Subject: Coffee kiosk with a robot barista

Hello,

We build drink kiosks to order for operators of malls, stations and offices. They can't staff a counter twelve hours a day. We want a booth in which a six-axis collaborative arm fetches a paper cup, has it filled and hands it over. We expect to build 50 a year, and to build the arm too, so that our own fitters can service it.

The arm carries 5 kg at a reach of 915 mm. It runs on 48 V from our controller cabinet, which stands apart, and draws about 220 W at work. Its tool face follows ISO 9409-1-50-4-M6. Cups are 12 oz, 110 mm high, with a 90 mm rim.

The booth holds two coffee machines (14 kg, 1.5 kW) and two ice makers (22 kg, 300 W), each 300 mm wide, 480 deep and 560 high, and a slim 500 W water dispenser. After cleaning, each must return within 1 mm of where the arm expects it. Add two 23.8-inch VESA 100 screens and a camera over the queue. A site gives one 230 V, 25 A supply, drinking water and a drain.

The plot is 2.0 m wide and 2.6 m deep, overhangs included and doors shut, under a 2.25 m bulkhead. The floor takes 600 kg with the machines in place. A pallet truck with 85 mm forks must get under. It stands indoors at 15 to 30 °C and is wiped down wet every day.

Customers stand at an open serving side, so ISO 10218 and ISO/TS 15066 apply. Opening any service door must stop the arm.

Parts and labour should stay under 60,000 euros, machines included. We are a metalworking and joinery shop with two fitters to a kiosk, and can't pay more than 5,000 euros for any one tool or mould.

Regards

**Design reasoning**

## Five kinds of station around one arm

The arm has to reach cups, coffee, ice, water and the customer. The four large machines need filling, hoses and air, so they stand in a row at the back with doors behind them. The slim water dispenser stands ahead of them, at the right. Cups drop on the right flank, and the pickup ring is at the front right. The arm stands on the centre line, 640 mm behind the front.

The ice makers' spouts are the farthest call, 500 aside and 721 behind the arm's axis. A held cup is 132.5 + 157 = 290 ahead of the wrist axis. The wrist therefore stands 660 out, or 643 along the arm after its 151.5 sideways offset, and 342 above the shoulder. That asks √(643² + 342²) = 728 mm of the two links' 425 + 338.5 = 763.5.

| Choice | Alternative | Why it loses |
|---|---|---|
| Arm on a pedestal in the counter | Hung from the roof | 100 N sideways moves the four posts' tops 0.35 mm and shakes the screens; two fitters would lift 22 kg overhead |
| Fixed base | Base on a track | 35 mm of reach is left, so a seventh axis buys nothing |
| Hollow strain wave gears | Planetary gears | 5 arcmin of play is 1.3 mm at 915, and the cables need the bore |
| Sand-cast links | Die cast, or milled from solid | The die breaks the tool limit; the upper arm's block would weigh 541 × 116 × 137.5 mm × 2.7 g/cm³ = 23 kg |

## Six joints from two sizes

Three large joints drive base, shoulder and elbow, and three small ones the wrist. Two designs for six axes mean larger batches and fewer spares. Each has a 100:1 gear with crossed-roller output, frameless motor, spring-applied brake and two encoder rings.

| Axis | 5 kg in the fingers, longest lever | Rated | Brake |
|---|---|---|---|
| J1 | upright axis, acceleration only | 140 N m | 200 N m |
| J2 | 1.095 m: 54 N m | 140 | 200 |
| J3 | 0.67 m: 33 N m | 140 | 200 |
| J4 | 0.332 m: 16 N m | 31 | 50 |
| J5 | 0.29 m: 14 N m | 31 | 50 |
| J6 | 0.01 m: 0.5 N m | 31 | 50 |

The links' own weight comes on top. At full stretch, 915 mm out, I estimate 134 N m for J2. The large motor gives 2 N m × 100 × 0.7 = 140 N m, which is also the gear's permissible average. A larger gear would need a drum thicker than 116 mm.

At J2's peak of 204 N m the upper arm's beam, 66 mm high in bending with 4 mm walls, sees about 13 MPa where the cover's opening leaves it a channel. The same moment tilting the base puts 204 / 0.14 = 1.5 kN on one M8 foot screw.

The arm has no fan. Its stators are bonded into the cast links, which have to carry off the heat.

## Cables down the middle

Loose fine-stranded wires run from board to board through a tube on each joint's axis. A grommet on one side and a tied saddle on the other grip them (at the tool, two grommets), so the twist stays out of the crimps. Nothing outside can snag or collect milk, except one short gripper lead. The price is twist: a full turn is hard on the bundle.

## Holding a paper cup

The gripper is bought: 140 N, 12 mm a jaw, with a brake that holds without power. Its aluminium fingers carry rubber pads coned 6° a side, so the cup wedges in by its own weight. Steel sleeves between jaw and finger take the screws' clamping, and the printed arms round them carry none.

## A frame that stands under a wet counter

Welded 40 mm steel tube forms two layers of rails under the counter, with a 15 mm pedestal plate let in flush between the upper ones. The front feet stand 512 mm behind the front. A 100 kg person leaning there tips with 100 × 0.512 = 51 kg m, while the four large machines alone hold with 72 × 1.034 = 74.

The top is 12 mm acrylic on an 18 mm plywood deck. A kerb keeps spills off its rear edge, and 25 mm holes in the kerb take the machines' 24 mm rear feet. Under the machines' fronts a strip of the same acrylic holds the front feet sideways in slots 25 mm wide, and a fork keeps the water dispenser from turning about its drain.

## Corners that climb

The sill rises 330 mm round each front corner, from the serving edge to the flank. It is printed, since a mould for a curved, climbing section isn't worth 50 a year. Each corner is split at 57°, for chords of 344 and 204 mm.

The bent acrylic panes lie in silicone. Over 20 K a 525 mm arc grows 0.7 mm and the pane's 1,045 mm height 1.5, against a 2 mm bed. Under the pane the bed thins to 1 mm, measured square, where the sill is steepest; whether the silicone bears it there has to be worked out, and the bed thickened if not.

| Family | Material | Process and what it asks |
|---|---|---|
| Links | A356 | sand cast on one core, milled; 4 to 4.5 mm walls |
| Output flanges | 7075-T6 | turned; radial threads in a jig |
| Rotor shafts | C45 | turned, ground journal |
| Covers, corner sills, boom | PA12 | powder printed; no tool |
| Frame | S235 | sawn, welded, coated |
| Outer skins, cabinets | 5052-H32 | laser, folded or rolled |
| Machine wall, apron | 304 | laser; the apron folded |
| Floor, deck, ceiling | plywood | routed in two sheets |
| Roof ends | ABS | vacuum formed with 3° draft |

A side panel in 2 mm steel would weigh 43 kg; in 2 mm aluminium it is 15.

## Mains, air and stopping

The machines take 4.1 kW, or 18 A of the 25, each behind its own breaker. Two door fans move 500 m³/h, so 1 kW of waste heat warms the bay by 6 K.

A stop button sits under the serving opening, and coded switches guard both back doors and the cup hatch. A stop cuts the motors' and brakes' rails and leaves the encoders alive. A spring-return key brings back the brakes' rail alone, so that a trapped person can be freed.

## Building and servicing it

1. Weld and coat the frame; fit floor, feet, deck, counter and services.
2. Build each drive into its link, then join the arm on the bench and test it.
3. Lower the arm onto two dowels and screw it from below. It comes out whole the same way.
4. Fit cabinets, machine wall, machines, front and corner skins, windows, ceiling with screens, doors, the roof's middle, boom, side panels and roof ends. The ceiling with its frame and screens weighs about 75 kg, so two fitters need a hoist.

The four large machines lift 12 mm out of the kerb and the front strip and draw straight out at the back, and their hoses and cords unplug there.

## Check against the brief

| Target | Verdict |
|---|---|
| 915 mm reach | Met: 425 + 338.5 + 151.5 |
| 5 kg | To be tested: J2 has about 6 N m to spare at full stretch, and a wrist turned outward can use it up, since 5 kg at 1.095 m asks 9 N m more; the controller must keep that load within 915 mm, from the first test on |
| 48 V, 220 W | 48 V met; the 220 W is to be tested |
| Tool face, VESA 100 | Met: four M6 on a 50 mm circle, 31.5 mm recess, 6 mm pin hole; bracket holes 100 × 100 mm |
| 12 oz cups | 90 mm rims pass the 93 mm chutes; a grip that holds a full cup without denting it is to be tested |
| Water, drain | Met: one G1/2 inlet and one G1 1/2 outlet serve all five machines |
| 15 to 30 °C, wiped wet | To be tested: the arm's gaskets and joint bands under a wet cloth, and its motors' heat at 30 °C |
| Machines back within 1 mm | Met by the plays, to be tested with the arm taught their middle, but missed by heat: from 15 to 30 °C the acrylic that holds the rear feet, 1,124 behind the arm, can grow 1,124 × 0.00007 × 15 = 1.2 mm. Before release the feet, and the dispenser's drain and fork, which the same heat can shift by 0.7 mm on top of their play, must be located from the steel frame instead. As for the plays, the rear feet return within 0.5 mm, but alone their 1 mm of play over 220 would let a machine twist and land its spout, 403 ahead, 1.8 mm to one side. The front feet's slots keep the spout within 0.5 mm of its line, so it returns within √(0.5² + 0.5²) = 0.7 mm. The dispenser has 0.5 mm of play each way at its drain and in the fork, which holds it up to 125 behind the drain. It can turn by 1 / 125, and its spout, 40 from the drain, returns within 0.5 + 40 / 125 = 0.8 mm |
| 25 A supply | Met: 18 A for the machines and about 2 A for the controller cabinet, which must branch off ahead of the mains box, since the machines take all five breakers |
| 2.0 × 2.6 × 2.25 m | Met: 1,836 × 2,365 × 2,013 mm over feet and boom, 2,183 high with the boom raised |
| 600 kg | Met by estimate: 21 + 1 + 351 + 77 = 450 kg |
| 85 mm forks | Met from the front: 99 mm under the floor's screw heads; the threaded tails, at 94, and their lines lie at the rear and by the front left post, away from the forks |
| Doors stop the arm | Each of the three has its switch; the stop itself is to be tested with your controller |
| ISO 10218, ISO/TS 15066 | Missed as drawn: the open front has no hand sensor and relies on the force limit, itself to be tested, which won't keep hot coffee off a hand. Before release a light curtain across the serving opening must stop the arm when someone reaches in, and let it go on by itself once the hand is out. The pickup ring's middle is only 194 mm behind the edge and the open fingers come 54 nearer, which leaves a hand at 2 m/s at most 140 / 2,000 = 0.07 s, so the arm's speed there has to be worked out from the stopping time, and the ring moved back if no speed will do |
| 60,000 euros, 5,000 a tool | Not costed; sand casting, printing, flat panels and two joint sizes serve it, but parts, labour, casting patterns and the roof's mould must be priced before release |

The camera hangs 1,931 mm above the floor, low for a tall customer, who can hit his head on it. Before release the boom must rise by 170 mm, which puts the camera at 2,101. The spine that carries the boom runs inside the roof, so the rise needs a mast through the middle roof, a taller collar round it and a way down for the camera's lead, all still to be worked out. None of the changes due before release is in the model yet: it still has the low boom and the machines held by acrylic, and lacks the light curtain.

Weak spots still open:
- The large gear's life rating is 87 N m at 2,000 rpm, so much moving at full stretch shortens its life, which must be worked out from the serving cycle.
- Turns beyond about 200° wear the wires; serving should need far less, and the controller must keep to that.
- The lower frame is one weldment 1,796 mm wide and needs a goods door; please tell me whether every site has one, or the frame must be bolted from parts.
- If all 4.1 kW stayed in the bay as heat, it would warm by 25 K, to 55 °C; the real rise must be measured, and the fans enlarged if it passes the machines' limits.

design.py (build123d, millimetres) builds the pieces and their assembly, and ends with product, the parts list, where each made piece names the folder of its shop programs. Its other words: bodies: what moves as one, the first standing still; joins: how the copies of a body hold; joints: a tree, each at 0 in the pose drawn; stops: copies that meet at the end of a range; couples: gears, screws, belts and cables; order: each copy with the way it comes from, and how far; show: about six seconds of the product at work; yearly: how many are made in a year; spec: the ratings, loads, sizes and flows of such a product; drives: what moves each axis; tools: tool points with their payload; harnesses: wires and cables with their ends, holds and runs, cut to length. Part 1 of 5:

FILE: design.py
"""Barista kiosk with a six-axis collaborative arm (5 kg, 915 mm) and a cup gripper."""
from functools import cache
from math import acos, atan2, cos, degrees, radians, sin, sqrt, tan
from types import SimpleNamespace

from build123d import *


# ---------------------------------------------------------------- axes
SHOULDER_HEIGHT = 149  # J2 above the mounting face
UPPER_ARM = 425
FOREARM = 338.5
WRIST_DROP = 151.5  # J4 to J6, along J5
TOOL_REACH = 132.5  # J5 to the flange face
J1_BAND = 100  # middle of the joint band, below J2
J2_BAND = 79  # beside J1; the bands of J3 and J4 lie in the same plane
J5_BAND = 79  # from J4
J6_BAND = 95  # from J5
WRIST_SIDE = WRIST_DROP - J5_BAND
POSE = SimpleNamespace(j1=0, j2=39, j3=129, j4=0, j5=0, j6=0)
RANGE, ELBOW_RANGE, SPEED, RATIO = 360, 165, 180, 100

# ---------------------------------------------------------------- screws
PITCH = {3: 0.5, 4: 0.7, 5: 0.8, 6: 1, 8: 1.25, 12: 1.75, 16: 2}
CLEAR = {3: 3.4, 4: 4.5, 5: 5.5, 6: 6.6, 8: 9}
HEAD = {3: 5.5, 4: 7, 5: 8.5, 6: 10, 8: 13}  # ISO 4762
KEY = {3: 2.5, 4: 3, 5: 4, 6: 5, 8: 6}
LOW_KEY = {3: 2, 4: 2.5, 5: 3}  # ISO 10642 and ISO 7380
SUNK_HEAD = 2.24  # ISO 10642, times the thread
RUN_OUT = 3  # pitches of drilled hole under a blind thread

# ---------------------------------------------------------------- joint modules
# A module's z = 0 is the seat of the gear's flange; +z points to the output, +x to the cable way.
GEAR_SCREWS, SHAFT_SCREWS, SLOTS, POLES = 12, 6, 18, 20
AIR_GAP, MAGNET_OVERHANG, SLOT = 0.6, 2, (4.5, 4.5)
JOINT_GAP, GAP_RING, BAND_THICK, BAND_RIB, BAND_STRETCH = 1.2, 1, 0.7, 1.4, 0.5
SKIRT_RELIEF = (1, 1.5)  # milled round each skirt, deep and long: the band's lip stands 0.5 clear of the link that turns under it
BOND = 0.04  # glue gap on a diameter
SLIP = 0.04  # play of a pilot, taken off the shaft
LEAD_IN = 0.5
SHAFT_HOLE, SHAFT_FLAT, RING_WIDE = 3.2, 0.5, 2.5  # the motor's encoder ring stops on a step as high as the flats are deep
CLOCK_PIN, CLOCK_PLAY, CLOCK_OUT, CLOCK_ANGLE = (3, 8), 0.04, 3, 180  # pins that clock flange to gear and link to flange
ZERO_NOTCH = 1  # in each skirt, under the band: a 3 mm key laid in it and in the next link's pin slot masters the axis
JOURNAL_FIT, TUBE_PLAY, DOWEL_FIT = 0.015, 0.025, 0.03  # rear bearing seat m5, cable tube f6, pressed dowels
CORD, CORD_GROOVE = 1.5, (2.1, 1.15)  # O-ring, and its groove's width and depth
POST_ANGLES, BRAKE_ANGLES, LEAD_ANGLE = (70, 155, 305), (30, 150, 270), -20
SPOT, LEAD_SLOT = 10, 10  # spot faces of the standoffs, slot for the motor leads
BOARD, BOARD_SPACER = 1.6, 5
SHIM = 1  # DIN 988, under each reader: picked from 0.3 to 1.7 in steps of 0.1, by a depth gauge on the rings, for an air gap of 0.4 +-0.1
MOTOR_PEG, BUS_PEG, BUS_PEG_PAIR = (3, 4.6), (1.7, 3.2), 12.5  # Micro-Fit 3.0 and Nano-Fit: a peg's hole, and how far it lies behind the mouth
NOTCH = 14  # the boards pass the cast cover lugs with 2.5 a side
PLUG_Y, TOOL_PLUG_X = SimpleNamespace(brake=-12.2, encoder=-20.7, reader=-17.9), 14
SAFE, LOGIC = "+48V_SAFE", "+48V_LOGIC"  # the brakes' rail, which a stop cuts, and the electronics', which stays on; no motor can feed either
BUS_POWER = ("+48V", "+48V", "GND", "GND")
BUS_PINS, TOOL_BUS_PINS = (*BUS_POWER, "CANH", SAFE, *BUS_POWER, "CANL", LOGIC), (LOGIC, "GND", "CANH", "CANL", SAFE)
BASE_PINS = {"+48V": "1", "GND": "3", SAFE: "A", LOGIC: "B", "CANH": "C", "CANL": "D"}  # M23: power contacts by number, earth on 2; signal contacts by letter
PHASES, TOOL_PINS = ("U", "V", "W"), ("+24V_TOOL", "A", "GND", "B")  # M8, IEC 61076-2-104
BRAKE_PINS, ENCODER_PINS = ("+48V_BRAKE", "BRAKE"), ("+3V3", "GND", "SCK", "MISO", "CS_MOTOR", "CS_OUTPUT")
STOCK = 1.5  # machining stock of the castings


def module(**sizes):
    """One joint size, with the heights that follow from its bought parts."""
    s = SimpleNamespace(**sizes)
    s.in_z = s.out_z + 1 - s.length
    s.stack_end = s.stack_top - s.stack
    s.wall_front = s.stack_end - s.coil - 1.5
    s.bearing_end = s.wall_front - s.bearing[2]
    s.wall = s.bearing_end - 1  # room of the wave spring
    s.reader = s.wall - s.post - SHIM
    s.ring = s.reader + 0.7
    s.ring_bore = s.bearing[0] - 2 * SHAFT_FLAT
    s.board = s.reader - BOARD - BOARD_SPACER
    s.mouth = s.skirt + JOINT_GAP
    s.top = s.out_z + s.plate
    s.tube_top, s.tube_end = s.top + 2, s.reader - 3
    s.tube_seat = s.in_z - s.grip - 4  # behind the heads of the shaft screws
    s.band = s.skirt - 1 + s.band_wide / 2
    return s


LARGE = module(  # J1 to J3
    size=25, r=58, band_wide=13, skirt=13.5, m=4, radial=10, radial_z=20.5, radial_screw=12, hub_d=106, hub_play=0.1, plate=6.5,
    flange_d=110, flange_t=9, pcd=102, body=90, depth=27.5, out_z=21, length=55.5, bore=29, shaft=35,
    out_d=76, out_pcd=57, in_d=42, in_pcd=35.5, oring=67, tube=25, tube_wall=1.5, tube_bearing=(25, 42, 9),
    stator=85, stack=18, coil=5, gap_d=58, rotor_bore=40, rim=2, stack_top=-36, grip=26,
    bearing=(45, 55, 6), brake_d=74, brake_t=16, brake_pcd=65, brake_grip=10, post_r=45, post=20, post_flats=5.5,
    board_r=50, board_wide=96, board_edge=33, lug=(-26, 34), cable_hole=18, bus_mouth=30, motor_y=21, rated=140, peak=204, brake_ohms=230,
    motor_gauge=16, motor_amps=11.2, onward="+48V", leads=(53, 25, 16), bus_lengths=(29, 205))
SMALL = module(  # J4 to J6
    size=17, r=43, band_wide=11, skirt=13, m=3, radial=8, radial_z=19, radial_screw=10, hub_d=78, hub_play=0.05, plate=6,
    flange_d=80, flange_t=7, pcd=74, body=64, depth=28.5, out_z=20, length=56.5, bore=19, shaft=24,
    out_d=54, out_pcd=40, in_d=32, in_pcd=25.5, oring=47, tube=15, tube_wall=1, tube_bearing=(15, 32, 9),
    stator=60, stack=10, coil=4.5, gap_d=43, rotor_bore=33, rim=1.8, stack_top=-34.5, grip=12,
    bearing=(35, 44, 5), brake_d=58, brake_t=11, brake_pcd=50, brake_grip=7, post_r=32, post=15, post_flats=4.5,
    board_r=36.5, board_wide=69, board_edge=28, lug=(-23, 27), cable_hole=9, bus_mouth=21, motor_y=15.5, rated=31, peak=70, brake_ohms=380,
    motor_gauge=22, motor_amps=3, onward="+48V_FUSED", leads=(50, 26, 17), bus_lengths=(18, 170))
SIZES = (LARGE, LARGE, LARGE, SMALL, SMALL, SMALL)

# ---------------------------------------------------------------- links
WALL, COVER_WALL = 4, 2.5
SEAM, SEAM_R = 1, 10
GASKET = 1.5  # foam, squeezed by a third in the seam
LUG_D, LUG_HIGH, LUG_THREAD, COVER_GRIP, COVER_SINK, COVER_STOP = 9, 12, 7.5, 6, 6.2, 6.6
CREST_R, SPLIT_PAST = 4, 3  # the caps part a little beyond the widest line


def elbow(s, band, side, **sizes):
    """A mitred housing: the drive in one leg, a socket for the next joint in the other."""
    axis = s.band - band
    seat = Plane((side + s.band, 0, axis), x_dir=(0, 0, -1), z_dir=(-1, 0, 0)).location
    return SimpleNamespace(s=s, axis=axis, end=side + s.band - s.mouth, split=axis - SPLIT_PAST, wall=WALL,
                           drives=[Location()], sockets=[(s, seat)], **sizes)


SHOULDER = elbow(LARGE, J1_BAND, J2_BAND, nose=16, throat=10, cover_end=60, screws=((-33, 39), (48, 39)))
WRIST_CAP = dict(nose=14, throat=8, cover_end=52, screws=((-24, 28), (38, 28)))
WRIST_1 = elbow(SMALL, J5_BAND, WRIST_SIDE, **WRIST_CAP)
WRIST_2 = elbow(SMALL, J6_BAND, WRIST_SIDE, **WRIST_CAP)
# Beams: at each drum (x, radius, z of its rim, z of the outer face, the beam's width).
UPPER = SimpleNamespace(
    s=LARGE, ends=((0, LARGE.r, LARGE.skirt, -124, 66), (UPPER_ARM, LARGE.r, LARGE.skirt, -124, 66)),
    wall=WALL, deep=80, corner=16, blend=30, edge=11, crown=600, split=-109, cover_end=80, screws=(LARGE.lug, (58, 22)),
    drives=[Location(), Pos(UPPER_ARM, 0) * Rot(0, 0, 180)], sockets=[])
FORE = SimpleNamespace(
    s=SMALL, ends=((0, SMALL.r, SMALL.skirt, -106, 50), (FOREARM, LARGE.r, SMALL.band + LARGE.band - LARGE.mouth, -71, 56)),
    wall=WALL + 0.5, deep=54, corner=16, blend=28, edge=13, crown=400, split=-82, cover_end=80, screws=(SMALL.lug, (50, 17)),
    drives=[Location()], sockets=[(LARGE, Pos(FOREARM, 0, SMALL.band + LARGE.band) * Rot(180, 0, 0))])
ELBOW_SPOT = (5, 2, 6)  # a drilled zero mark on the forearm's drum, facing the wrist: diameter, depth, distance from the band
TIE_MOUNT, TIE_BASE, TIE_HIGH, TIE_X = 12.5, 28, 3.2, 88
SADDLE, SADDLE_TIE, SADDLE_THREAD = (15, 7, 1.6), 7.5, 5.5  # screw-on tie mount of each output flange
CORD_SADDLE = 3  # those of the machines' cords are this many times as large
CORD_HIGH = 14  # their bridge keeps the mains cords off the screw's head

# ---------------------------------------------------------------- foot and disc
FOOT_FACE = SHOULDER_HEIGHT + SHOULDER.axis
FOOT_D, FOOT_FLANGE, FOOT_FLOOR, FOOT_PCD = 160, 12, 6, 140
DOWEL, DOWEL_SLOT, DOWEL_ANGLES, BASE_THREAD = 6, 2, (30, 210), (20, 1.5)
DISC_D, DISC_BORE, DISC_T, DISC_EDGE, DISC_PCD = 230, 117, 8, 4, 200

# ---------------------------------------------------------------- tool flange, ISO 9409-1-50-4-M6
TOOL_FACE = TOOL_REACH + WRIST_2.axis
ISO_D, ISO_PCD, ISO_RECESS, ISO_DEEP, ISO_STEP, ISO_PIN = 63, 50, 31.5, 6, 4, 7
LAMPS, LAMP_HOLE, LAMP_Z, STATUS_D, STATUS_T = 16, 3, 30, 91, 5
TOOL_BOARD_D, TOOL_BOARD_Z, TOOL_SPACER, TOOL_POST_R, TOOL_POSTS = 71, 30.5, 10, 27, (79, 169, 293)
TOOL_FLOOR, TOOL_POST_THREAD = TOOL_BOARD_Z + BOARD + TOOL_SPACER, 5.3
TOOL_BUS_HOLE, TOOL_BUS_Y = SMALL.cable_hole, 16  # the bus comes up through a grommet in the board and is plugged in
TOOL_SOCKET_Z, TOOL_SOCKET_SEAT, TOOL_THREAD = 38, SMALL.r - 1, (8, 0.5)

# ---------------------------------------------------------------- gripper: z from the flange face, x up
ADAPTER_D, ADAPTER_T, ADAPTER_SINK = 80, 10, (11, 6.5)
GRIPPER, GRIPPER_FOOT, GRIPPER_SCREWS = (40, 74, 70), (70, 32, 8), (60, 18)
GRIPPER_NOSE = ADAPTER_T + GRIPPER[2]
JAW, JAW_X, JAW_Y, JAW_STROKE, JAW_SCREWS, JAW_THREAD = (14, 22, 12), -10, 18, 6, (13, 23), 13
RACK = (6.5, 37, 5)
HOOD, HOOD_NOSE_R, HOOD_EDGE, HOOD_NOTCH = (90, 92, 80), 34, 10, (2, 62)
HOOD_SCREWS, HOOD_SLOT, GRIPPER_LEAD_Z = ((-25, 42), (25, 42)), 8, 34
HOOD_SIDE_SCREW, HOOD_SIDE_HOLE, GRIPPER_OUTLET = (-32, 32), (20, 48), (-30, -53, 52)
GRIPPER_CHEEK = (38, 20, 36)  # on each side, under it
ARM_X, ARM_T, ARM_CHEEK = (-42, 0), 12, (44, 53)
SLEEVE_D, SLEEVE_SEAT, SLEEVE_PLAY = 8, 2, 0.03  # steel sleeves in H8 seats centre each finger on its jaw and take the screws' load
ARM_PLAY = 0.3  # the printed arm is bonded on the sleeves, and is this much short of the finger
CUP_Z, CUP_R, PAD, FINGER_T, FINGER_HIGH = 157, 40, 2, 8, 22
FINGER_WRAP, FINGER_TIP, PAD_WRAP = 40, 29, 25  # degrees round the cup; the open tips stand 84.5 apart
CUP_TAPER = 6  # degrees a side

# ---------------------------------------------------------------- kiosk: J1 stands at x = y = 0
HALF, FRONT, CORNER = 900, -640, 360
BACK, COUNTER, PLINTH = 1240, 880, 112  # a pallet truck goes under the floor
CEILING, ROOF_HIGH, ROOF_EDGE, ROOF_WALL, ROOF_DRAFT = COUNTER + 1012, 115, 30, 4, 3
ROOF_GAP = 2  # the roof lies on its frame, and its rim hangs clear of the walls
CORNER_X, CORNER_Y = HALF - CORNER, FRONT + CORNER
SKIN, TOP_T, DECK_T, FLOOR_T, CEILING_T, TUBE, TUBE_WALL, TAPPED_WALL = 2, 12, 18, 9, 21, 40, 2, 4
FRAME_TOP, HEM = COUNTER - TOP_T - DECK_T, PLINTH - FLOOR_T
SILL_DEEP, SILL_LAND, SILL_HIGH, SILL_LAP, PANEL_GAP = 17, 11, 50, 12, 0.3
SWOOP, WINDOW_T, WINDOW_START = 330, 5, 4  # rise of the sill round a corner; degrees before the window begins
WINDOW_SET, WINDOW_REBATE, WINDOW_BED = 15.5, 14, 2  # a window lies on an elastic bed, in the sill's open rebate and on the ceiling's edge
WINDOW_R, CEILING_SET = CORNER - WINDOW_SET + WINDOW_T, 8  # the pane's outer face; the ceiling's edge from flanks and back
CABINET_X, CABINET_Y, WALL_Y, CABINET_LAP = 680, -150, 660, 40
HEAD_GAP = 5  # cabinets and machine wall end short of the ceiling, which bears on the posts alone; sealant closes the gap
WALL_HIGH = CEILING - COUNTER - HEAD_GAP
POST_X, POST_Y = HALF - SKIN - TUBE / 2, (CABINET_Y + SKIN + TUBE / 2, BACK - TUBE / 2)
FOOT_PLATE_T, CAP_T, CAP_OFFSET = 15, 10, 8
NUT = {4: (7, 3.2), 5: (8, 4.7), 16: (24, 14.8)}  # ISO 4032: across flats, height
POST_TOP = CEILING - CAP_T
POST_MIDDLE = (POST_TOP + PLINTH) / 2
RAIL_Z = (PLINTH + TUBE / 2, FRAME_TOP - TUBE / 2, POST_TOP - TUBE / 2)
MIDDLE_Y, REAR_Y, NOSE_Y, NOSE_X, OUTRIGGER_X = 500, 1130, FRONT + SILL_DEEP + TUBE / 2, CORNER_X - TUBE / 2, 420
WOOD_DOWEL, DOWEL_HOLE, DOWEL_PITCH = (8, 40), 21, 320
DECK_WINDOWS = (((720, 350), -365, (0,)), ((440, 490), 185, (-420, 420)), ((220, 400), 880, (-480, -160, 160, 480)))  # size, y, each x
PEDESTAL, PEDESTAL_HOLE = (220, 200, 15), 60
PEDESTAL_X = (PEDESTAL[0] + TUBE) / 2
SIDE_SCREWS_Z, PILOT = [POST_MIDDLE + (k - 1.5) * 520 for k in range(4)], 4  # a pilot takes a 4.8 tapping screw
BEAM_HIGH, PURLIN_WIDE = ROOF_HIGH - ROOF_WALL - CEILING_T - TUBE, 60
BEAM_Y, PURLIN_Y, SPINE_Y = (POST_Y[0], POST_Y[1] - TUBE, -530), (FRONT + TUBE, BACK - TUBE), FRONT - 230
ROOF_SCREWS_Y, ROOF_SCREW_X, ROOF_HOLE, ROOF_NOTCH = (-250, 950), 15, 7, TUBE + 4  # the holes let the roof grow
BATTEN, BATTEN_WALL, FRONT_BATTEN, FRONT_BATTENS_Z, SIDE_BATTENS_Z = 30, 1.5, 50, (280, 430, 580), (370, 600, 1255, 1825, 1540)
DOOR_GAP, DOOR_FRAME = 2, (760, 1560)
DOOR_RAILS = ((BATTEN - DOOR_FRAME[1]) / 2, 300, (DOOR_FRAME[1] - BATTEN) / 2)  # the middle one clears the machines' cords
DOOR, HATCH, HATCH_AT = (POST_X - TUBE / 2 - 2 * DOOR_GAP, CEILING - HEM - 3), (360, 546), (168, SIDE_BATTENS_Z[4])
DOOR_HINGES, HATCH_HINGES, DOOR_LOCK, HATCH_LOCK, HATCH_LAP = 1300, 360, 36, 26, 8  # pitch of the hinges; lock from the free edge
HINGE, HINGE_PIN, HINGE_KNUCKLE, HINGE_HOLES = (60, 60, 3), 6, 12, (42, 36)
LOCK_D, LOCK_FLAT, LOCK_LONG, LOCK_HEAD, LOCK_PLUG, LOCK_CAM = 19, 16, SKIN + BATTEN, (23, 2.5), 13, (35, 16, 2)
STOP_AT, STOP_D, STOP_COLLAR, STOP_HEAD, STOP_TRAVEL, STOP_BLOCK = (0, 640), 22, (30, 11), (40, 18), 5, (38, 30, 45)  # under the middle of the serving opening
RELEASE_AT, RELEASE_TURN, SWITCH_NECK = (90, STOP_AT[1]), 45, 13  # the key switch that opens the brakes
GUARD, GUARD_SCREWS, GUARD_GAP, GUARD_PILOT = (36, 26, 13), 22, 4, 3.5  # a door's safety switch, and its actuator
GUARD_X, GUARD_Y, GUARD_ROOM = 110, BACK - SKIN - GUARD[2] - GUARD_GAP - GUARD[1] / 2, 50  # under the top rail; over the hatch's post
FAN, FAN_BORE, FAN_FLANGE, FAN_SCREWS, FAN_AT = (180, 65), 170, 10, 153, (0, 620)  # high in each back door
VENT, VENT_PITCH, GRILLE_PITCH, INLETS = (160, 8), (200, 20), 12, ((-650, 4), (100, 12))  # height and rows of slots: low, and behind the machines
EARTH_X, WALL_EARTH, DOOR_EARTH_Z, LUG = (-760, 760), (CABINET_X - 12, 150), 260, 1
STEEL_T, OPENING, APRON = 1.5, (1180, 465), (1060, 160, 605)  # apron: width, height, y of its foot
RECESS_Y, RECESS_HIGH, RECESS_JAMB, SHELF_WIDE = 320, 311, 25, HALF - CABINET_X - 2 * SKIN - 1
LIP, LIP_AT = (472, 30, 12), (92, 293)
OUTLETS, OUTLET_D, OUTLET_DROP = ((768, 250), (768, 85)), 100, 103
OUTLET_BORE, OUTLET_FLANGE, OUTLET_SCREWS = 93, (134, 4), ((0, -60), (0, 60))
DROPPER, DROPPER_SCREWS, MAGAZINE, MAGAZINE_SEAT = (170, 150, 70), ((-62, -62), (62, 62)), (100, 3, 280), 25
CUP_HIGH, CUP_GRIP = 110, 82  # a 12 oz paper cup is held this far over its bottom
PICKUP, PICKUP_D, PICKUP_HOLE, PICKUP_HIGH, PICKUP_WELL = (541, -446), 175, 150, 15, 32
RINSER, RINSER_D, RINSER_RIM, DRAIN_D = (492, 528), 95, -0.5, 88  # its rim lies just under the counter's top, so that spills run in
RINSER_HOLE, RINSER_DEEP, RINSER_FLOOR, WASTE_Y, WASTE_THREAD, WASTE_FITTING = 75, 28, 8, 22, 12, 22
WASTE = (RINSER[0], RINSER[1] + WASTE_Y)
LIGHT = (1014, 20, TOP_T + 2)
BEZEL, BEZEL_Y, PICTURE, SCREEN, SCREEN_X = (1172, 330, 8), FRONT + 10, (527, 296), (544, 316, 35), 274
SCREEN_Z, VESA, BRACKET_WIDE, BRACKET_T, BRACKET_TOP = CEILING - 161, 100, 200, 4, 130  # VESA 100
BRACKET_SCREWS = [(side * (BRACKET_WIDE / 2 - 20), y) for side in (-1, 1) for y in (30, BRACKET_TOP - 15)]
BOOM, BOOM_EDGE, BOOM_WALL, BOOM_Z = (115, 465, 66), 16, 3, CEILING + 82
BOOM_SCREWS_Y = (FRONT - 60, FRONT - 200)
BOOM_COLLAR, BOOM_JOINT = 30, FRONT - 260  # the boom is two prints
CAMERA_D, CAMERA_Y, CAMERA_HIGH, CAMERA_BEZEL = 70, FRONT - 385, 18, (150, 82, 3)  # its plug points up, and goes through the hole ahead of it
MACHINE, MACHINE_X, MACHINE_Y = (300, 480, 560), (180, 500), WALL_Y + 6  # each comes straight out at the back, 10 clear of the mullion
MACHINE_ROW = sorted(side * x for side in (-1, 1) for x in MACHINE_X)
MACHINE_FOOT, MACHINE_FEET, KERB = (24, 15), (220, 436), 60  # the rear feet drop into holes of the counter's kerb, the front ones into slots of a strip as deep
PORTS, COUPLING, SOCKET_RIM = {"waste": (-75, 120), "water": (-35, 120), "serial": (20, 200), "mains": (60, 200)}, (20, 15), 2  # on a machine's back
DISPENSER, DISPENSER_AT, DISPENSER_TRAY = (105, 215, 453), (617, 440), (100, 30)
DISPENSER_STOP = (124, 56, 14)  # width, depth, and how far it reaches behind the dispenser
SPOUT_HEAD, SPOUT_RING = (70, 90, 85), (70, 40, 3)  # a coffee machine's, and the raised oval on its face
CORD_WAY, CORD_HOLE, CORD_AT = 85, 80, (490, 70)  # behind the counter; in the right cabinet, behind the water dispenser
DISPENSER_PORTS = {"water": (10, -22), "serial": (0, 21), "mains": (0, 0)}  # from that hole's middle
DISPENSER_DRAIN = (DISPENSER_AT[0] - DISPENSER[0] / 2, DISPENSER_AT[1] - 30)  # under its tray, through the counter and a window of the deck
CABLE_HOLE, CABLE_DROP, SCREEN_DROP = 32, (-835, POST_Y[0] + 55), (0, -470)

# ---------------------------------------------------------------- services under the counter
LANES = {"cords": 730, "water": 766}  # x of the water dispenser's lines, on their way to the back
GLAND, GLAND_BORE, GLAND_HIGH, TAIL, BACK_NUT, TAIL_PLAY = 32, 14.5, 30, 18, 6, 0.5  # what passes the floor has a threaded tail and a nut
GLANDS = {"booth": CABLE_DROP, "signals": (-600, 1060), "supply": (-725, 1170), "guards": (810, 1130), "arm": (-340, 1060)}  # the last takes the controller's own cable
MAINS_BOX, BOX_AT, BOX_LUG, BOX_SCREWS, BOX_GLAND = (200, 155, 90), (-745, 700), (20, 4), (170, 175), (18, 20)
BOX_PLATE, BOX_WINDOW, BOX_EARTH = (280, 4), 130, (55, -115)  # the plate is as wide as the box, and laps the service rail
MANIFOLD_AT, MANIFOLD_HIGH, MANIFOLD_PITCH, MANIFOLD_TAIL = (140, 1150), 130, 30, 21  # G1/2
TRAP_AT, TRAP, TRAP_INLETS, TRAP_TAIL = (140, 1010), (110, 130), (70, 6), 48  # G1 1/2

# ---------------------------------------------------------------- levelling feet
LEVELLING_FOOT_M = 16  # thread diameter, M
LEVELLING_FOOT_PITCH = 2  # thread pitch
LEVELLING_FOOT_STUD = 100  # length of thread above the hexagon
LEVELLING_FOOT_D = 80  # base diameter
LEVELLING_FOOT_H = 35  # height from the floor to the hexagon's top
LEVELLING_FOOT_RIM = 5.2  # height of the base's rim
LEVELLING_FOOT_AF = 24  # hexagon for the spanner, across flats
LEVELLING_FOOT_HEX = 9  # height of the hexagon
LEVELLING_FOOT_BALL = 21  # ball diameter
LEVELLING_FOOT_PAD = 0  # thickness of the rubber pad under the base, 0 for none

# ---------------------------------------------------------------- grommets
GROMMET_RIM, GROMMET_FLANGE, GROMMET_GROOVE = 2.5, 2, 1.5
GROMMET_BORES = (5, 5, 5, 4, 4, 2)  # of the six drive boards: each is slit, and grips its bundle

UP = (Align.CENTER, Align.CENTER, Align.MIN)
DOWN = (Align.CENTER, Align.CENTER, Align.MAX)
CUT = Mode.SUBTRACT
FLIP = Rot(180, 0, 0)
BOTH = (-1, 1)


# ================================================================ shared features
def polar(r, angle, z=0):
    return (r * cos(radians(angle)), r * sin(radians(angle)), z)


def circle_of(d, count, z=0, start=0):
    return [polar(d / 2, start + k * 360 / count, z) for k in range(count)]


def figure(points, plane=Plane.XZ):
    """A closed outline on a plane."""
    with BuildSketch(plane) as sketch:
        with BuildLine():
            Polyline(*points, close=True)
        make_face()
    return sketch.sketch


def turned(points):
    """An (r, z) outline revolved about z."""
    with BuildPart() as part:
        revolve(figure(points), Axis.Z)
    return part.part


def ring(outside, inside, z0, z1):
    return turned([(inside / 2, z0), (outside / 2, z0), (outside / 2, z1), (inside / 2, z1)])


@cache
def tapped(m, deep):
    """The room of a blind thread that runs down from z = 0, with its drilled run-out."""
    core, floor = (m - PITCH[m]) / 2, deep + RUN_OUT * PITCH[m]
    return turned([(0, 1), (m / 2, 1), (m / 2, -deep), (core, -deep), (core, -floor), (0, -floor - core / tan(radians(59)))])


def reamed(d, deep):
    """The room of a blind pin hole that runs down from z = 0, with the end of its drilled pilot."""
    pilot = round(d) / 2 - 0.1
    return turned([(0, 1), (d / 2, 1), (d / 2, -deep), (pilot, -deep), (pilot, -deep - 1), (0, -deep - 1 - pilot / tan(radians(59)))])


@cache
def countersunk(m, deep):
    """The room of an ISO 10642 screw whose head lies at z = 0."""
    head, shank = SUNK_HEAD * m / 2, CLEAR[m] / 2
    return turned([(0, 1), (head + 1, 1), (shank, shank - head), (shank, -deep), (0, -deep)])


def radial_seats(s, r):
    """Frames round a joint band, with z pointing outward."""
    return [Rot(0, 0, (k + 0.5) * 360 / s.radial) * Pos(r, 0, s.radial_z) * Rot(0, 90, 0) for k in range(s.radial)]


def head_seats(s):
    return radial_seats(s, s.r - 0.2)


def clock_seat(s):
    """Where the radial pin leaves an output flange, with z pointing outward."""
    return Rot(0, 0, CLOCK_ANGLE) * Pos(s.hub_d / 2, 0, s.mouth + 4) * Rot(0, 90, 0)


def gear_pin(s):
    return polar(s.out_pcd / 2, CLOCK_ANGLE + 180 / GEAR_SCREWS, s.out_z)


def saddle_seat(s):
    """The screw of a flange's tie saddle, between the output screws and the socket's neck."""
    return Pos(s.out_d / 2 + 3, -SADDLE_TIE, s.top) * Rot(0, 0, 90)


def cover_screws(link):
    return [(x, side * y) for x, y in link.screws for side in BOTH]


def strip(points, thick, bend_r, plane):
    """Section of a bent sheet whose middle line runs through the points."""
    with BuildSketch(plane) as section:
        with BuildLine():
            FilletPolyline(*points, radius=bend_r + thick / 2)
            offset(amount=thick / 2)
        make_face()
        for end, before in ((points[0], points[1]), (points[-1], points[-2])):  # square ends
            with Locations(Pos(*end) * Rot(0, 0, degrees(atan2(end[1] - before[1], end[0] - before[0])))):
                Rectangle(thick, 2 * thick, align=(Align.MIN, Align.CENTER), mode=CUT)
    return section.sketch


# ================================================================ skins of the links
def mitre_skin(link, wall=0, longer=0):
    """Two equal cylinders mitred at a right angle, rounded over the nose and in the throat."""
    r, centre = link.s.r - wall, Vector(0, 0, link.axis)
    outer, inner = link.nose - wall - r, link.throat + wall + r
    faces = []
    for leg, length in ((Plane(centre), link.s.skirt - link.axis), (Plane(centre, x_dir=(0, 0, 1), z_dir=(1, 0, 0)), link.end)):
        with BuildPart() as tube:
            Cylinder(r, length + longer + r, align=UP, rotation=(0, 0, 90))
            extrude(figure([(-2 * r, 2 * outer - CREST_R + r), (0, CREST_R + r), (2 * r, 2 * inner - CREST_R + r), (2 * r, -2 * r), (-2 * r, -2 * r)]),
                    2 * r, both=True, mode=CUT)
        kept = [*tube.faces().filter_by(GeomType.CYLINDER), tube.faces().filter_by(Plane.XY)[0]]
        faces += [leg.location * Pos(0, 0, -r) * face for face in kept]
    weights = (1, sqrt(0.5), 1)
    crest = [(0, CREST_R), (0, 0), (CREST_R, 0)]
    for corner in ([(-r, outer), (-r, -r), (outer, -r)], [(r, inner), (r, r), (inner, r)]):
        for side in BOTH:
            net = [[centre + Vector(x, y, z) for x, z in row] for row, y in ((crest, side * r), (corner, side * r), (corner, 0))]
            faces.append(Face.make_bezier_surface(net, [[u * v for u in weights] for v in weights]))
    return Solid(Shell(faces)).fix()


def beam_skin(link, wall=0, longer=0):
    """Two drums blended into a rounded beam, under one crowned outer face."""
    (x0, _, _, face0, _), (x1, _, _, face1, _) = link.ends
    past = min(face0, face1) - 120
    with BuildPart() as skin:
        for x, r, rim, _, _ in link.ends:
            with Locations((x, 0, past)):
                Cylinder(r - wall, rim + longer - past, align=UP, rotation=(0, 0, 0 if x else 180))
        for x, _, _, face, wide in link.ends:
            half, belly = wide / 2 - wall, face + link.deep - wall
            with BuildSketch(Plane.YZ.offset(x)) as section:
                with BuildLine():
                    ThreePointArc((-half, belly - 2), (0, belly), (half, belly - 2))
                    Polyline((half, belly - 2), (half, face - 60), (-half, face - 60), (-half, belly - 2))
                make_face()
                fillet(section.vertices(), link.corner - wall)
        loft(ruled=True)
        fillet([e for e in skin.edges() if e.bounding_box().size.X < x1 / 4 and past + 1 < e.center().Z < 0 and x0 < e.center().X < x1], link.blend + wall)
        back = Plane((x0, 0, face0 + wall), x_dir=(0, 1, 0), z_dir=(x1 - x0, 0, face1 - face0))
        with BuildSketch(back):
            with Locations((0, link.crown)):
                Circle(link.crown)
        extrude(amount=2 * x1, both=True, mode=Mode.INTERSECT)
        fillet(min(skin.faces(), key=lambda f: f.distance_to(back.origin)).edges(), link.edge - wall)
    return skin.part


def skin(link, wall=0, longer=0):
    return (beam_skin if hasattr(link, "ends") else mitre_skin)(link, wall, longer)


def cover_zone(link, clear=0):
    """All that lies on the cover's side of its seam."""
    far = 2 * link.s.r
    with BuildPart() as zone:
        with BuildSketch(Plane.XZ) as side:
            with Locations((link.cover_end - clear, link.split - clear)):
                Rectangle(link.cover_end + far, far, align=Align.MAX)
            fillet(side.vertices().group_by(Axis.X)[-1].sort_by(Axis.Y)[-1], SEAM_R - clear)
        extrude(amount=far, both=True)
    return zone.part


# ================================================================ castings
def barrel(s):
    """The metal round gear and motor, with a rib under each standoff where it stands free."""
    back = s.wall - STOCK
    with BuildPart() as part:
        if s is SMALL:
            add(ring(2 * s.r - 6, 0, back, 2 * s.top))
        else:
            waist, step = s.stator / 2 + 4.5, -s.depth - 6
            add(turned([(0, 2 * s.top), (s.r - 3, 2 * s.top), (s.r - 3, step), (waist + 4, step), (waist, step - 4), (waist, back), (0, back)]))
            with BuildSketch(Plane.XY.offset(back)):
                for angle in POST_ANGLES:
                    with Locations(Rot(0, 0, angle) * Pos(s.r - 3.5, 0)):
                        Rectangle(s.r - waist, SPOT - 2, align=(Align.MAX, Align.CENTER))
            extrude(amount=step - back)
    return part.part


def drive_bores(s):
    """(diameter, floor) of each step, from the skirt down to the rear bearing."""
    return [(s.flange_d + 0.4, 0), (s.body, -s.depth - 1), (s.stator + BOND, s.stack_end),
            (s.stator - 2 * s.rim + 2, s.wall_front), (s.bearing[1], s.wall - STOCK - 1)]


def lead_slot(s):
    """Centres of the two ends of the slot that the motor leads leave by."""
    return [polar(r, LEAD_ANGLE, s.wall_front + 3.5) for r in (s.stator / 2 - 1, s.stator / 2 + 3.5)]


def zero_notch(s):
    return polar(s.r - SKIRT_RELIEF[0] / 2, CLOCK_ANGLE, s.skirt - ZERO_NOTCH)


def drive_room(s):
    """What is machined out of a link for one drive."""
    outline, z = [(0, s.top)], s.top
    for k, (d, floor) in enumerate(drive_bores(s)):
        outline += [(d / 2 + LEAD_IN, z), (d / 2, z - LEAD_IN)] if k in (1, 2) else [(d / 2, z)]
        outline.append((d / 2, z := floor))
    with BuildPart() as room:
        add(turned([*outline, (0, z)]))
        with Locations((0, 0, s.wall)):
            Cylinder(s.brake_d / 2 + 0.5, STOCK + 1, align=DOWN)
            Cone(s.bearing[1] / 2 + LEAD_IN, s.bearing[1] / 2 - LEAD_IN, 2 * LEAD_IN, align=UP)
        with Locations(*[polar(s.post_r, a, s.wall) for a in POST_ANGLES]):
            Cylinder(SPOT / 2, STOCK + 1, align=DOWN)
            add(tapped(3, 7), rotation=(180, 0, 0))
        with Locations(*[polar(s.brake_pcd / 2, a, s.wall) for a in BRAKE_ANGLES]):
            Cylinder(3 / 2, s.wall_front - s.wall, align=UP)
        with Locations(*circle_of(s.pcd, GEAR_SCREWS)):
            add(tapped(s.m, 2 * s.m + 0.5))
        add(ring(2 * s.r + 2, 2 * (s.r - SKIRT_RELIEF[0]), s.skirt - SKIRT_RELIEF[1], s.top))
        with Locations(zero_notch(s)):
            Cylinder(CLOCK_PIN[0] / 2, 2 * ZERO_NOTCH, align=UP)
        a, b = (Vector(p) for p in lead_slot(s))
        with BuildSketch(Plane((a + b) / 2)):
            SlotCenterToCenter((b - a).length, LEAD_SLOT, rotation=LEAD_ANGLE)
        extrude(amount=s.wall - STOCK - 1 - a.Z)
    return room.part


def socket_outline(s):
    """The bore that takes an output flange, from its mouth to its shoulder."""
    r = s.hub_d / 2
    return [(r + LEAD_IN, s.mouth), (r, s.mouth + LEAD_IN), (r, s.top), (r - 2.5, s.top)]


def pin_slot(s):
    """The slot in a socket's rim that the flange's pin drops into."""
    with BuildPart() as room:
        with Locations(clock_seat(s) * Pos(-CLOCK_PIN[0] / 2 - LEAD_IN, 0)):
            Box(7, CLOCK_PIN[0] + CLOCK_PLAY, 12, align=(Align.MIN, Align.CENTER, Align.CENTER))
    return room.part


def link_hollow(link):
    """The cored room of a link, round its barrels, socket collars and cover lugs."""
    # A foundry rounds the core's edges to R 2; they are sharp here
    with BuildPart() as room:
        add(skin(link, link.wall, 1))
        with Locations(*link.drives):
            add(barrel(link.s), mode=CUT)
        for s, seat in link.sockets:
            neck = s.hub_d / 2 - 2.5
            with Locations(seat):
                add(turned([(neck, 0), (s.r - 1, 0), (s.r - 1, s.top + 9), (neck, s.top + 3)]), mode=CUT)
        with BuildSketch(*[drive * Pos(0, 0, link.split - STOCK - 1) for drive in link.drives]):
            for x, y in cover_screws(link):
                outward = Vector(min(x, 0), y).normalized() * 12
                SlotCenterPoint(Vector(x, y) + outward, (x, y), LUG_D)
        extrude(amount=LUG_HIGH + STOCK + 1, mode=CUT)
    return room.part


def casting(link):
    with BuildPart() as part:
        add(skin(link))
        add(link_hollow(link), mode=CUT)
        with Locations(*link.drives):
            add(cover_zone(link), mode=CUT)
            add(drive_room(link.s), mode=CUT)
            with Locations(*[(x, y, link.split) for x, y in cover_screws(link)]):
                add(tapped(3, LUG_THREAD), rotation=(180, 0, 0), mode=CUT)
        for s, seat in link.sockets:
            with Locations(seat):
                add(turned([(0, s.mouth), *socket_outline(s)[:3], (0, s.top)]), mode=CUT)
                add(pin_slot(s), mode=CUT)
                with Locations(*head_seats(s)):
                    add(countersunk(s.m, 2 * s.m), mode=CUT)
    return part.part


def make_shoulder_housing():
    return casting(SHOULDER)


def make_upper_arm():
    return casting(UPPER)


def elbow_spot():
    return FORE.sockets[0][1] * Pos(-LARGE.r, 0, LARGE.band + LARGE.band_wide / 2 + ELBOW_SPOT[2]) * Rot(0, -90, 0)


def make_forearm():
    r, deep = ELBOW_SPOT[0] / 2, ELBOW_SPOT[1]
    with BuildPart() as part:
        add(casting(FORE))
        with Locations(elbow_spot()):
            add(turned([(0, 1), (r, 1), (r, -deep), (0, -deep - r / tan(radians(59)))]), mode=CUT)
    return part.part


def make_wrist_1_housing():
    return casting(WRIST_1)


def make_wrist_2_housing():
    return casting(WRIST_2)


# ================================================================ covers
def cover(link):
    """The skin beyond the seam, with a sunk screw in each of four bosses."""
    with BuildPart() as part:
        add(skin(link))
        with BuildPart(mode=CUT):
            add(skin(link, COVER_WALL, 1))
            with Locations(*[(x, y, link.split + 1) for x, y in cover_screws(link)]):
                Cylinder(LUG_D / 2 + 0.25, 2 * link.s.r, align=DOWN, mode=CUT)
        add(cover_zone(link, SEAM), mode=Mode.INTERSECT)
        with Locations(*[(x, y, link.split - COVER_GRIP) for x, y in cover_screws(link)]):
            Cylinder(COVER_STOP / 2, COVER_GRIP, align=UP)  # passes the gasket and bears on the lug
            Cylinder(COVER_SINK / 2, 2 * link.s.r, align=DOWN, mode=CUT)
            Cylinder(CLEAR[3] / 2, COVER_GRIP, align=UP, mode=CUT)
    return part.part


def make_shoulder_cap():
    return cover(SHOULDER)


def make_wrist_cap():
    return cover(WRIST_1)


def make_forearm_cover():
    return cover(FORE)


def make_upper_arm_cover():
    return cover(UPPER)


def gasket(link, thick=GASKET):
    """A closed foam seal along a cover's seam, at its free thickness."""
    with BuildPart() as part:
        add(cover_zone(link))
        add(cover_zone(link, thick), mode=CUT)
        add(skin(link), mode=Mode.INTERSECT)
        add(skin(link, WALL, 1), mode=CUT)
        with Locations(*[(x, y, link.split) for x, y in cover_screws(link)]):
            Cylinder(COVER_STOP / 2 + 0.3, 4 * GASKET, mode=CUT)
    return part.part


def make_shoulder_gasket():
    return gasket(SHOULDER)


def make_upper_arm_gasket():
    return gasket(UPPER)


def make_forearm_gasket():
    return gasket(FORE)


def make_wrist_gasket():
    return gasket(WRIST_1)


# ================================================================ made parts of a joint
def rotor_shaft_outline(s, grinding=0):
    pilot, bore, seat = (s.bore - SLIP) / 2, s.bore / 2 - 1, (s.rotor_bore - BOND) / 2
    journal, tail, collar = (s.bearing[0] + JOURNAL_FIT) / 2 + grinding, (s.bearing[0] - BOND) / 2, s.bearing[0] / 2 + 1.5
    cup, ledge, tip = (s.tube_bearing[1] + BOND) / 2, (s.in_pcd + HEAD[3]) / 2 + 0.1, (s.ring_bore - BOND) / 2
    nose, shoulder, floor = s.in_z + 3, s.stack_end - MAGNET_OVERHANG, s.in_z - s.grip
    return [(bore, nose), (pilot - 0.3, nose), (pilot, nose - 0.3), (pilot, s.in_z), (seat - 0.3, s.in_z), (seat, s.in_z - 0.3),
            (seat, shoulder), (collar, shoulder), (collar, s.wall_front), (journal, s.wall_front), (journal, s.bearing_end),
            (tail, s.wall), (tail, s.ring + RING_WIDE), (tip, s.ring + RING_WIDE), (tip, s.ring + 0.3), (tip - 0.3, s.ring),
            (cup + 0.3, s.ring), (cup, s.ring + 0.3), (cup, s.tube_seat), (ledge, s.tube_seat), (ledge, floor), (bore, floor)]


def rotor_shaft(s):
    with BuildPart() as part:
        revolve(figure(rotor_shaft_outline(s)), Axis.Z)
        with Locations(*circle_of(s.in_pcd, SHAFT_SCREWS, s.in_z)):
            Cylinder(SHAFT_HOLE / 2, s.grip, align=DOWN, mode=CUT)
        with Locations(*[(0, side * (s.bearing[0] / 2 - SHAFT_FLAT + 1), s.wall) for side in BOTH]):  # flats that drive the brake disc
            Box(s.bearing[0], 2, s.wall - s.reader, align=DOWN, mode=CUT)
    return part.part


def output_flange_outline(s):
    r, tube, pilot, step = (s.hub_d - s.hub_play) / 2, (s.tube + BOND) / 2, (s.out_d + SLIP / 2) / 2, s.out_z - 3.5
    lip, boss, crown = s.tube / 2 - s.tube_wall, s.tube / 2 + 3, s.tube_top + 1
    return [(lip + LEAD_IN, crown), (boss, crown), (boss, s.top), (r - LEAD_IN, s.top), (r, s.top - LEAD_IN), (r, s.mouth),
            (s.body / 2 + 0.5, s.mouth), (s.body / 2 + 0.5, step), (pilot + LEAD_IN, step), (pilot, step + LEAD_IN), (pilot, s.out_z),
            (s.shaft / 2 + 1, s.out_z), (s.shaft / 2 + 1, s.out_z + 2), (tube + LEAD_IN, s.out_z + 2), (tube, s.out_z + 2 + LEAD_IN),
            (tube, s.tube_top), (lip, s.tube_top), (lip, crown - LEAD_IN)]


def radial_thread(s):
    return s.radial_screw - (s.r - s.hub_d / 2) + 1.5


def output_flange(s):
    wide, deep = CORD_GROOVE
    with BuildPart() as part:
        revolve(figure(output_flange_outline(s)), Axis.Z)
        with Locations(*circle_of(s.out_pcd, GEAR_SCREWS)):
            Hole(CLEAR[s.m] / 2)
        add(ring(s.oring + CORD + wide, s.oring + CORD - wide, s.out_z, s.out_z + deep), mode=CUT)
        with Locations(*radial_seats(s, s.hub_d / 2)):
            add(tapped(s.m, radial_thread(s)), mode=CUT)
        with Locations(gear_pin(s)):
            Hole((CLOCK_PIN[0] - DOWEL_FIT) / 2)
        with Locations(clock_seat(s)):
            add(reamed(CLOCK_PIN[0] - DOWEL_FIT, CLOCK_PIN[1] - CLOCK_OUT), mode=CUT)
        with Locations(saddle_seat(s)):
            add(tapped(3, SADDLE_THREAD), mode=CUT)
    return part.part


def output_seal(s):
    with BuildPart() as part:
        Torus((s.oring + CORD) / 2, CORD / 2)
    return part.part


def cable_tube_outline(s, outside):
    inside, edge = s.tube / 2 - s.tube_wall, (s.tube - TUBE_PLAY) / 2 - 0.3
    return [(inside, s.tube_top), (edge, s.tube_top), (outside, s.tube_top + edge - outside),
            (outside, s.tube_end + outside - edge), (edge, s.tube_end), (inside, s.tube_end)]


def cable_tube(s):
    return turned(cable_tube_outline(s, (s.tube - TUBE_PLAY) / 2))


def gap_ring(s):
    return ring(2 * (s.r - BAND_RIB) - 0.3, s.flange_d - 2, 0, GAP_RING)


def joint_band(s):
    """Drawn slack. It grips one link, over the heads of the radial screws; its rib and lip make a labyrinth with the other's skirt."""
    inner, outer, rib = s.r - BAND_STRETCH, s.r + BAND_THICK, GAP_RING / 2 - 0.05
    low, high = (s.band + side * s.band_wide / 2 - s.mouth + GAP_RING / 2 for side in BOTH)
    return turned([(inner, low), (outer, low), (outer, high), (inner, high), (inner, rib), (s.r - BAND_RIB, rib), (s.r - BAND_RIB, -rib), (inner, -rib)])


# ================================================================ bought parts of a joint
def gear_housing(s):
    with BuildPart() as part:
        add(ring(s.body, s.shaft + 0.9, -s.depth, s.out_z - 4))
        chamfer(part.edges().filter_by(GeomType.CIRCLE).group_by(SortBy.RADIUS)[-1], 0.8)
        add(ring(s.flange_d, s.body - 2, 0, s.flange_t))
        add(ring(s.out_d + 0.9, 0, 2, s.out_z), mode=CUT)  # the output turns in here, on crossed rollers
        with Locations(*circle_of(s.pcd, GEAR_SCREWS)):
            Hole(s.m / 2 + 0.25)
    return part.part


def gear_output(s):
    with BuildPart() as part:
        add(ring(s.out_d, s.shaft + 0.9, 2.3, s.out_z))
        chamfer(part.edges().filter_by(GeomType.CIRCLE), LEAD_IN)
        with Locations(*circle_of(s.out_pcd, GEAR_SCREWS, s.out_z)):
            Hole(s.m / 2, 1.5 * s.m + 1)
        with Locations(gear_pin(s)):
            Hole((CLOCK_PIN[0] + CLOCK_PLAY) / 2, CLOCK_OUT + 1)
    return part.part


def gear_input(s):
    with BuildPart() as part:
        add(ring(s.shaft, s.bore, s.in_z, s.in_z + s.length))
        add(ring(s.in_d, s.bore, s.in_z, -s.depth - 0.4))
        with Locations(*circle_of(s.in_pcd, SHAFT_SCREWS, s.in_z)):
            Cylinder(3 / 2, 5, align=UP, mode=CUT)
    return part.part


def motor_stator(s):
    with BuildPart() as part:
        with BuildSketch(Plane.XY.offset(s.stack_end)):
            Circle(s.stator / 2)
            Circle(s.gap_d / 2, mode=CUT)
            with PolarLocations(s.gap_d / 2, SLOTS):
                Rectangle(4, 1.2, mode=CUT)
            with PolarLocations(s.gap_d / 2 + 3.8, SLOTS):
                Rectangle(*SLOT, mode=CUT)
        extrude(amount=s.stack)
    return part.part

def motor_windings(s):
    with BuildPart() as part:
        for z in (s.stack_top, s.stack_end - s.coil):
            add(ring(s.stator - 2 * s.rim, s.gap_d + 2.6, z, z + s.coil))
        with BuildSketch(Plane.XY.offset(s.stack_end)):
            with PolarLocations(s.gap_d / 2 + 3.8, SLOTS):
                Rectangle(*SLOT)
        extrude(amount=s.stack)
        with Locations((0, 0, s.stack_top + s.coil), (0, 0, s.stack_end - s.coil)):
            with PolarLocations(s.stator / 2, SLOTS, start_angle=180 / SLOTS):
                Box(s.stator - s.gap_d, 1, s.coil * 1.5, mode=CUT)
    return part.part


def motor_rotor(s):
    with BuildPart() as part:
        with BuildSketch(Plane.XY.offset(s.stack_end - MAGNET_OVERHANG)):
            Circle(s.gap_d / 2 - AIR_GAP)
            Circle(s.rotor_bore / 2, mode=CUT)
            with PolarLocations(s.gap_d / 2 - AIR_GAP, POLES):
                Rectangle(4.8, 0.5, mode=CUT)
        extrude(amount=s.stack + 2 * MAGNET_OVERHANG)
    return part.part


def bearing_ring(sizes, front, inner):
    """One ring of a ball bearing; the row of balls goes with the inner one."""
    bore, outside, wide = sizes
    pitch, ball = (bore + outside) / 2, (outside - bore) / 4
    with BuildPart() as part:
        add(ring(pitch - 0.4 * ball, bore, front - wide, front) if inner else ring(outside, pitch + 0.4 * ball, front - wide, front))
        with Locations((0, 0, front - wide / 2)):
            Torus(pitch / 2, ball / 2 + (0 if inner else 0.03), mode=Mode.ADD if inner else CUT)
    return part.part


def bearing_inner(s):
    return bearing_ring(s.bearing, s.wall_front, True)


def bearing_outer(s):
    return bearing_ring(s.bearing, s.wall_front, False)


def tube_bearing_inner(s):
    """It steadies the cable tube's free end, so that the output encoder's ring runs true."""
    return bearing_ring(s.tube_bearing, s.tube_seat, True)


def tube_bearing_outer(s):
    return bearing_ring(s.tube_bearing, s.tube_seat, False)


def wave_washer(s):
    """Drawn at its working height, between the bearing's outer ring and the brake."""
    return ring(s.bearing[1] - 0.3, s.bearing[1] - 4, s.wall, s.bearing_end)


def brake_body(s):
    with BuildPart() as part:
        add(ring(s.brake_d, s.bearing[0] + 2, s.wall - s.brake_t, s.wall))
        add(ring(s.brake_pcd - 4.4, 0, s.wall - 5.1, s.wall - 1.9), mode=CUT)  # between pressure plate and armature
        add(ring(s.brake_d + 1, s.brake_d - 2, s.wall - 5.1, s.wall - 1.9), mode=CUT)
        with Locations(*[Pos(polar(s.brake_pcd / 2, a, s.wall - s.brake_t)) * FLIP for a in BRAKE_ANGLES]):
            CounterBoreHole(CLEAR[3] / 2, 3, s.brake_t - s.brake_grip)
    return part.part


def brake_disc(s):
    with BuildPart() as part:
        add(ring(s.brake_pcd - 5, 0, s.wall - 5, s.wall - 2))
        with BuildSketch(Plane.XY.offset(s.wall)):
            Circle(s.bearing[0] / 2 + 0.02)
            Rectangle(s.brake_d, s.bearing[0] - 2 * SHAFT_FLAT + 0.06, mode=Mode.INTERSECT)
        extrude(amount=-s.brake_t, mode=CUT)
    return part.part


def motor_encoder_ring(s):
    return ring(s.bearing[0] + 10, s.ring_bore, s.ring, s.ring + RING_WIDE)


def output_encoder_ring(s):
    """Its hub stops on the tube bearing's inner ring, which sets the gap, and strips it off when the tube is drawn out."""
    r, stop = s.tube / 2, s.tube_seat - s.tube_bearing[2]
    return turned([(r, s.ring), (r + 7, s.ring), (r + 7, s.ring + 5), (r + 2, s.ring + 5), (r + 2, stop), (r, stop)])


def board_posts(s):
    """Standoff holes in a board's own frame, whose top looks away from the gear."""
    return [polar(s.post_r, -a)[:2] for a in POST_ANGLES]


def round_board(s, hole):
    with BuildPart() as part:
        with BuildSketch():
            Circle(s.board_r)
            Rectangle(2 * s.board_r + 2, s.board_wide, mode=Mode.INTERSECT)
            Circle(hole / 2, mode=CUT)
            with Locations((s.board_edge, 0)):  # room for the plugs
                Rectangle(s.board_r, s.board_wide, align=(Align.MIN, Align.CENTER), mode=CUT)
            for side in BOTH:
                lug = Vector(s.lug[0], side * s.lug[1])
                SlotCenterPoint(2 * lug, lug, NOTCH, mode=CUT)
            with Locations(*board_posts(s)):
                Circle(3.2 / 2, mode=CUT)
        extrude(amount=BOARD)
    return part.part


def drive_board(s):
    with BuildPart() as part:
        add(round_board(s, s.cable_hole))
        with Locations((s.board_edge - BUS_PEG[1], 0), (-s.bus_mouth - BUS_PEG[1], 0)), GridLocations(0, BUS_PEG_PAIR, 1, 2):
            Hole(BUS_PEG[0] / 2)
        if s is SMALL:
            with Locations((s.board_edge - MOTOR_PEG[1], s.motor_y)):
                Hole(MOTOR_PEG[0] / 2)
    return part.part


def encoder_reader(s):
    with BuildPart() as part:
        add(round_board(s, s.tube + 3))
        with Locations((s.tube / 2 + 4.5, 0, 0), (-s.bearing[0] / 2 - 2.5, 0, 0)):  # a sensor over each ring
            Box(4, 4, 0.3, align=DOWN)
        with Locations((s.board_edge, PLUG_Y.reader, BOARD)):  # JST SH socket
            Box(4.3, 8, 2.9, align=(Align.MAX, Align.CENTER, Align.MIN))
    return part.part


def standoff(s):
    with BuildPart() as part:
        with BuildSketch():
            RegularPolygon(s.post_flats / 2, 6, major_radius=False, rotation=30)
        extrude(amount=s.post)
        Cylinder(3 / 2, 6, align=DOWN)
        with Locations((0, 0, s.post)):
            Hole(3 / 2, 9)
    return part.part


def tie_mount(side):
    with BuildPart() as part:
        Box(side, side, 1, align=UP)
        Box(0.6 * side, 4, TIE_HIGH, align=UP)
        with Locations((0, 0, 1)):
            Box(side / 4, side, 1.3, align=UP, mode=CUT)
    return part.part


def make_tie_mount():
    return tie_mount(TIE_MOUNT)


def make_tie_base():
    return tie_mount(TIE_BASE)


def tie_saddle(scale, hole, high):
    long, wide, thick = (scale * size for size in SADDLE)
    with BuildPart() as part:
        with BuildSketch():
            with Locations((scale * SADDLE_TIE / 2, 0)):
                RectangleRounded(long, wide, 2)
            Circle(hole / 2, mode=CUT)
        extrude(amount=thick)
        with Locations((scale * SADDLE_TIE, 0)):
            Box(wide, scale * 4, high, align=UP)
            with Locations((0, 0, high - scale * 2.2)):
                Box(scale * 3, wide, scale * 1.3, align=UP, mode=CUT)
    return part.part


def make_tie_saddle():
    return tie_saddle(1, 3.2, TIE_HIGH)


def make_cord_saddle():
    return tie_saddle(CORD_SADDLE, CLEAR[5], CORD_HIGH)


def grommet(hole, bore, groove):
    """Its groove lies under z = 0."""
    with BuildPart() as part:
        for z in (0, -groove - GROMMET_FLANGE):
            add(ring(hole + 2 * GROMMET_RIM, 0, z, z + GROMMET_FLANGE))
        fillet(part.edges().filter_by(GeomType.CIRCLE), 0.4 * GROMMET_FLANGE)
        Cylinder(hole / 2, groove, align=DOWN)
        Hole(bore / 2)
        fillet(part.edges().filter_by(GeomType.CIRCLE).filter_by(lambda e: abs(e.radius - bore / 2) < 0.01), 0.4 * GROMMET_FLANGE)
    return part.part


def make_trunk_grommet():
    return grommet(LARGE.cable_hole, GROMMET_BORES[0], GROMMET_GROOVE)


def make_wrist_grommet():
    return grommet(SMALL.cable_hole, GROMMET_BORES[3], GROMMET_GROOVE)


def make_tool_grommet():
    return grommet(SMALL.cable_hole, GROMMET_BORES[5], GROMMET_GROOVE)


def make_flange_grommet():
    return grommet(TOOL_BUS_HOLE, GROMMET_BORES[5], GROMMET_GROOVE)


def make_reader_shim():
    return ring(6, 3.1, 0, SHIM)


def make_board_spacer():
    return ring(6, 3.2, 0, BOARD_SPACER)


def make_tool_board_spacer():
    return ring(6, 3.2, 0, TOOL_SPACER)


def make_gear_housing_25():
    return gear_housing(LARGE)


def make_gear_housing_17():
    return gear_housing(SMALL)


def make_gear_output_25():
    return gear_output(LARGE)


def make_gear_output_17():
    return gear_output(SMALL)


def make_gear_input_25():
    return gear_input(LARGE)


def make_gear_input_17():
    return gear_input(SMALL)


def make_motor_stator_25():
    return motor_stator(LARGE)


def make_motor_stator_17():
    return motor_stator(SMALL)


def make_motor_windings_25():
    return motor_windings(LARGE)


def make_motor_windings_17():
    return motor_windings(SMALL)


def make_motor_rotor_25():
    return motor_rotor(LARGE)


def make_motor_rotor_17():
    return motor_rotor(SMALL)


def make_rotor_shaft_25():
    return rotor_shaft(LARGE)


def make_rotor_shaft_17():
    return rotor_shaft(SMALL)


def make_bearing_inner_25():
    return bearing_inner(LARGE)


def make_bearing_inner_17():
    return bearing_inner(SMALL)


def make_bearing_outer_25():
    return bearing_outer(LARGE)


def make_bearing_outer_17():
    return bearing_outer(SMALL)


def make_tube_bearing_inner_25():
    return tube_bearing_inner(LARGE)


def make_tube_bearing_inner_17():
    return tube_bearing_inner(SMALL)


def make_tube_bearing_outer_25():
    return tube_bearing_outer(LARGE)


def make_tube_bearing_outer_17():
    return tube_bearing_outer(SMALL)


def make_wave_washer_25():
    return wave_washer(LARGE)


def make_wave_washer_17():
    return wave_washer(SMALL)


def make_brake_body_25():
    return brake_body(LARGE)


def make_brake_body_17():
    return brake_body(SMALL)


def make_brake_disc_25():
    return brake_disc(LARGE)


def make_brake_disc_17():
    return brake_disc(SMALL)


def make_motor_encoder_ring_25():
    return motor_encoder_ring(LARGE)


def make_motor_encoder_ring_17():
    return motor_encoder_ring(SMALL)


def make_output_encoder_ring_25():
    return output_encoder_ring(LARGE)


def make_output_encoder_ring_17():
    return output_encoder_ring(SMALL)


def make_standoff_25():
    return standoff(LARGE)


def make_standoff_17():
    return standoff(SMALL)


def make_encoder_reader_25():
    return encoder_reader(LARGE)


def make_encoder_reader_17():
    return encoder_reader(SMALL)


def make_drive_board_25():
    return drive_board(LARGE)


def make_drive_board_17():
    return drive_board(SMALL)


def make_output_flange_25():
    return output_flange(LARGE)


def make_output_flange_17():
    return output_flange(SMALL)


def make_output_seal_25():
    return output_seal(LARGE)


def make_output_seal_17():
    return output_seal(SMALL)


def make_cable_tube_25():
    return cable_tube(LARGE)
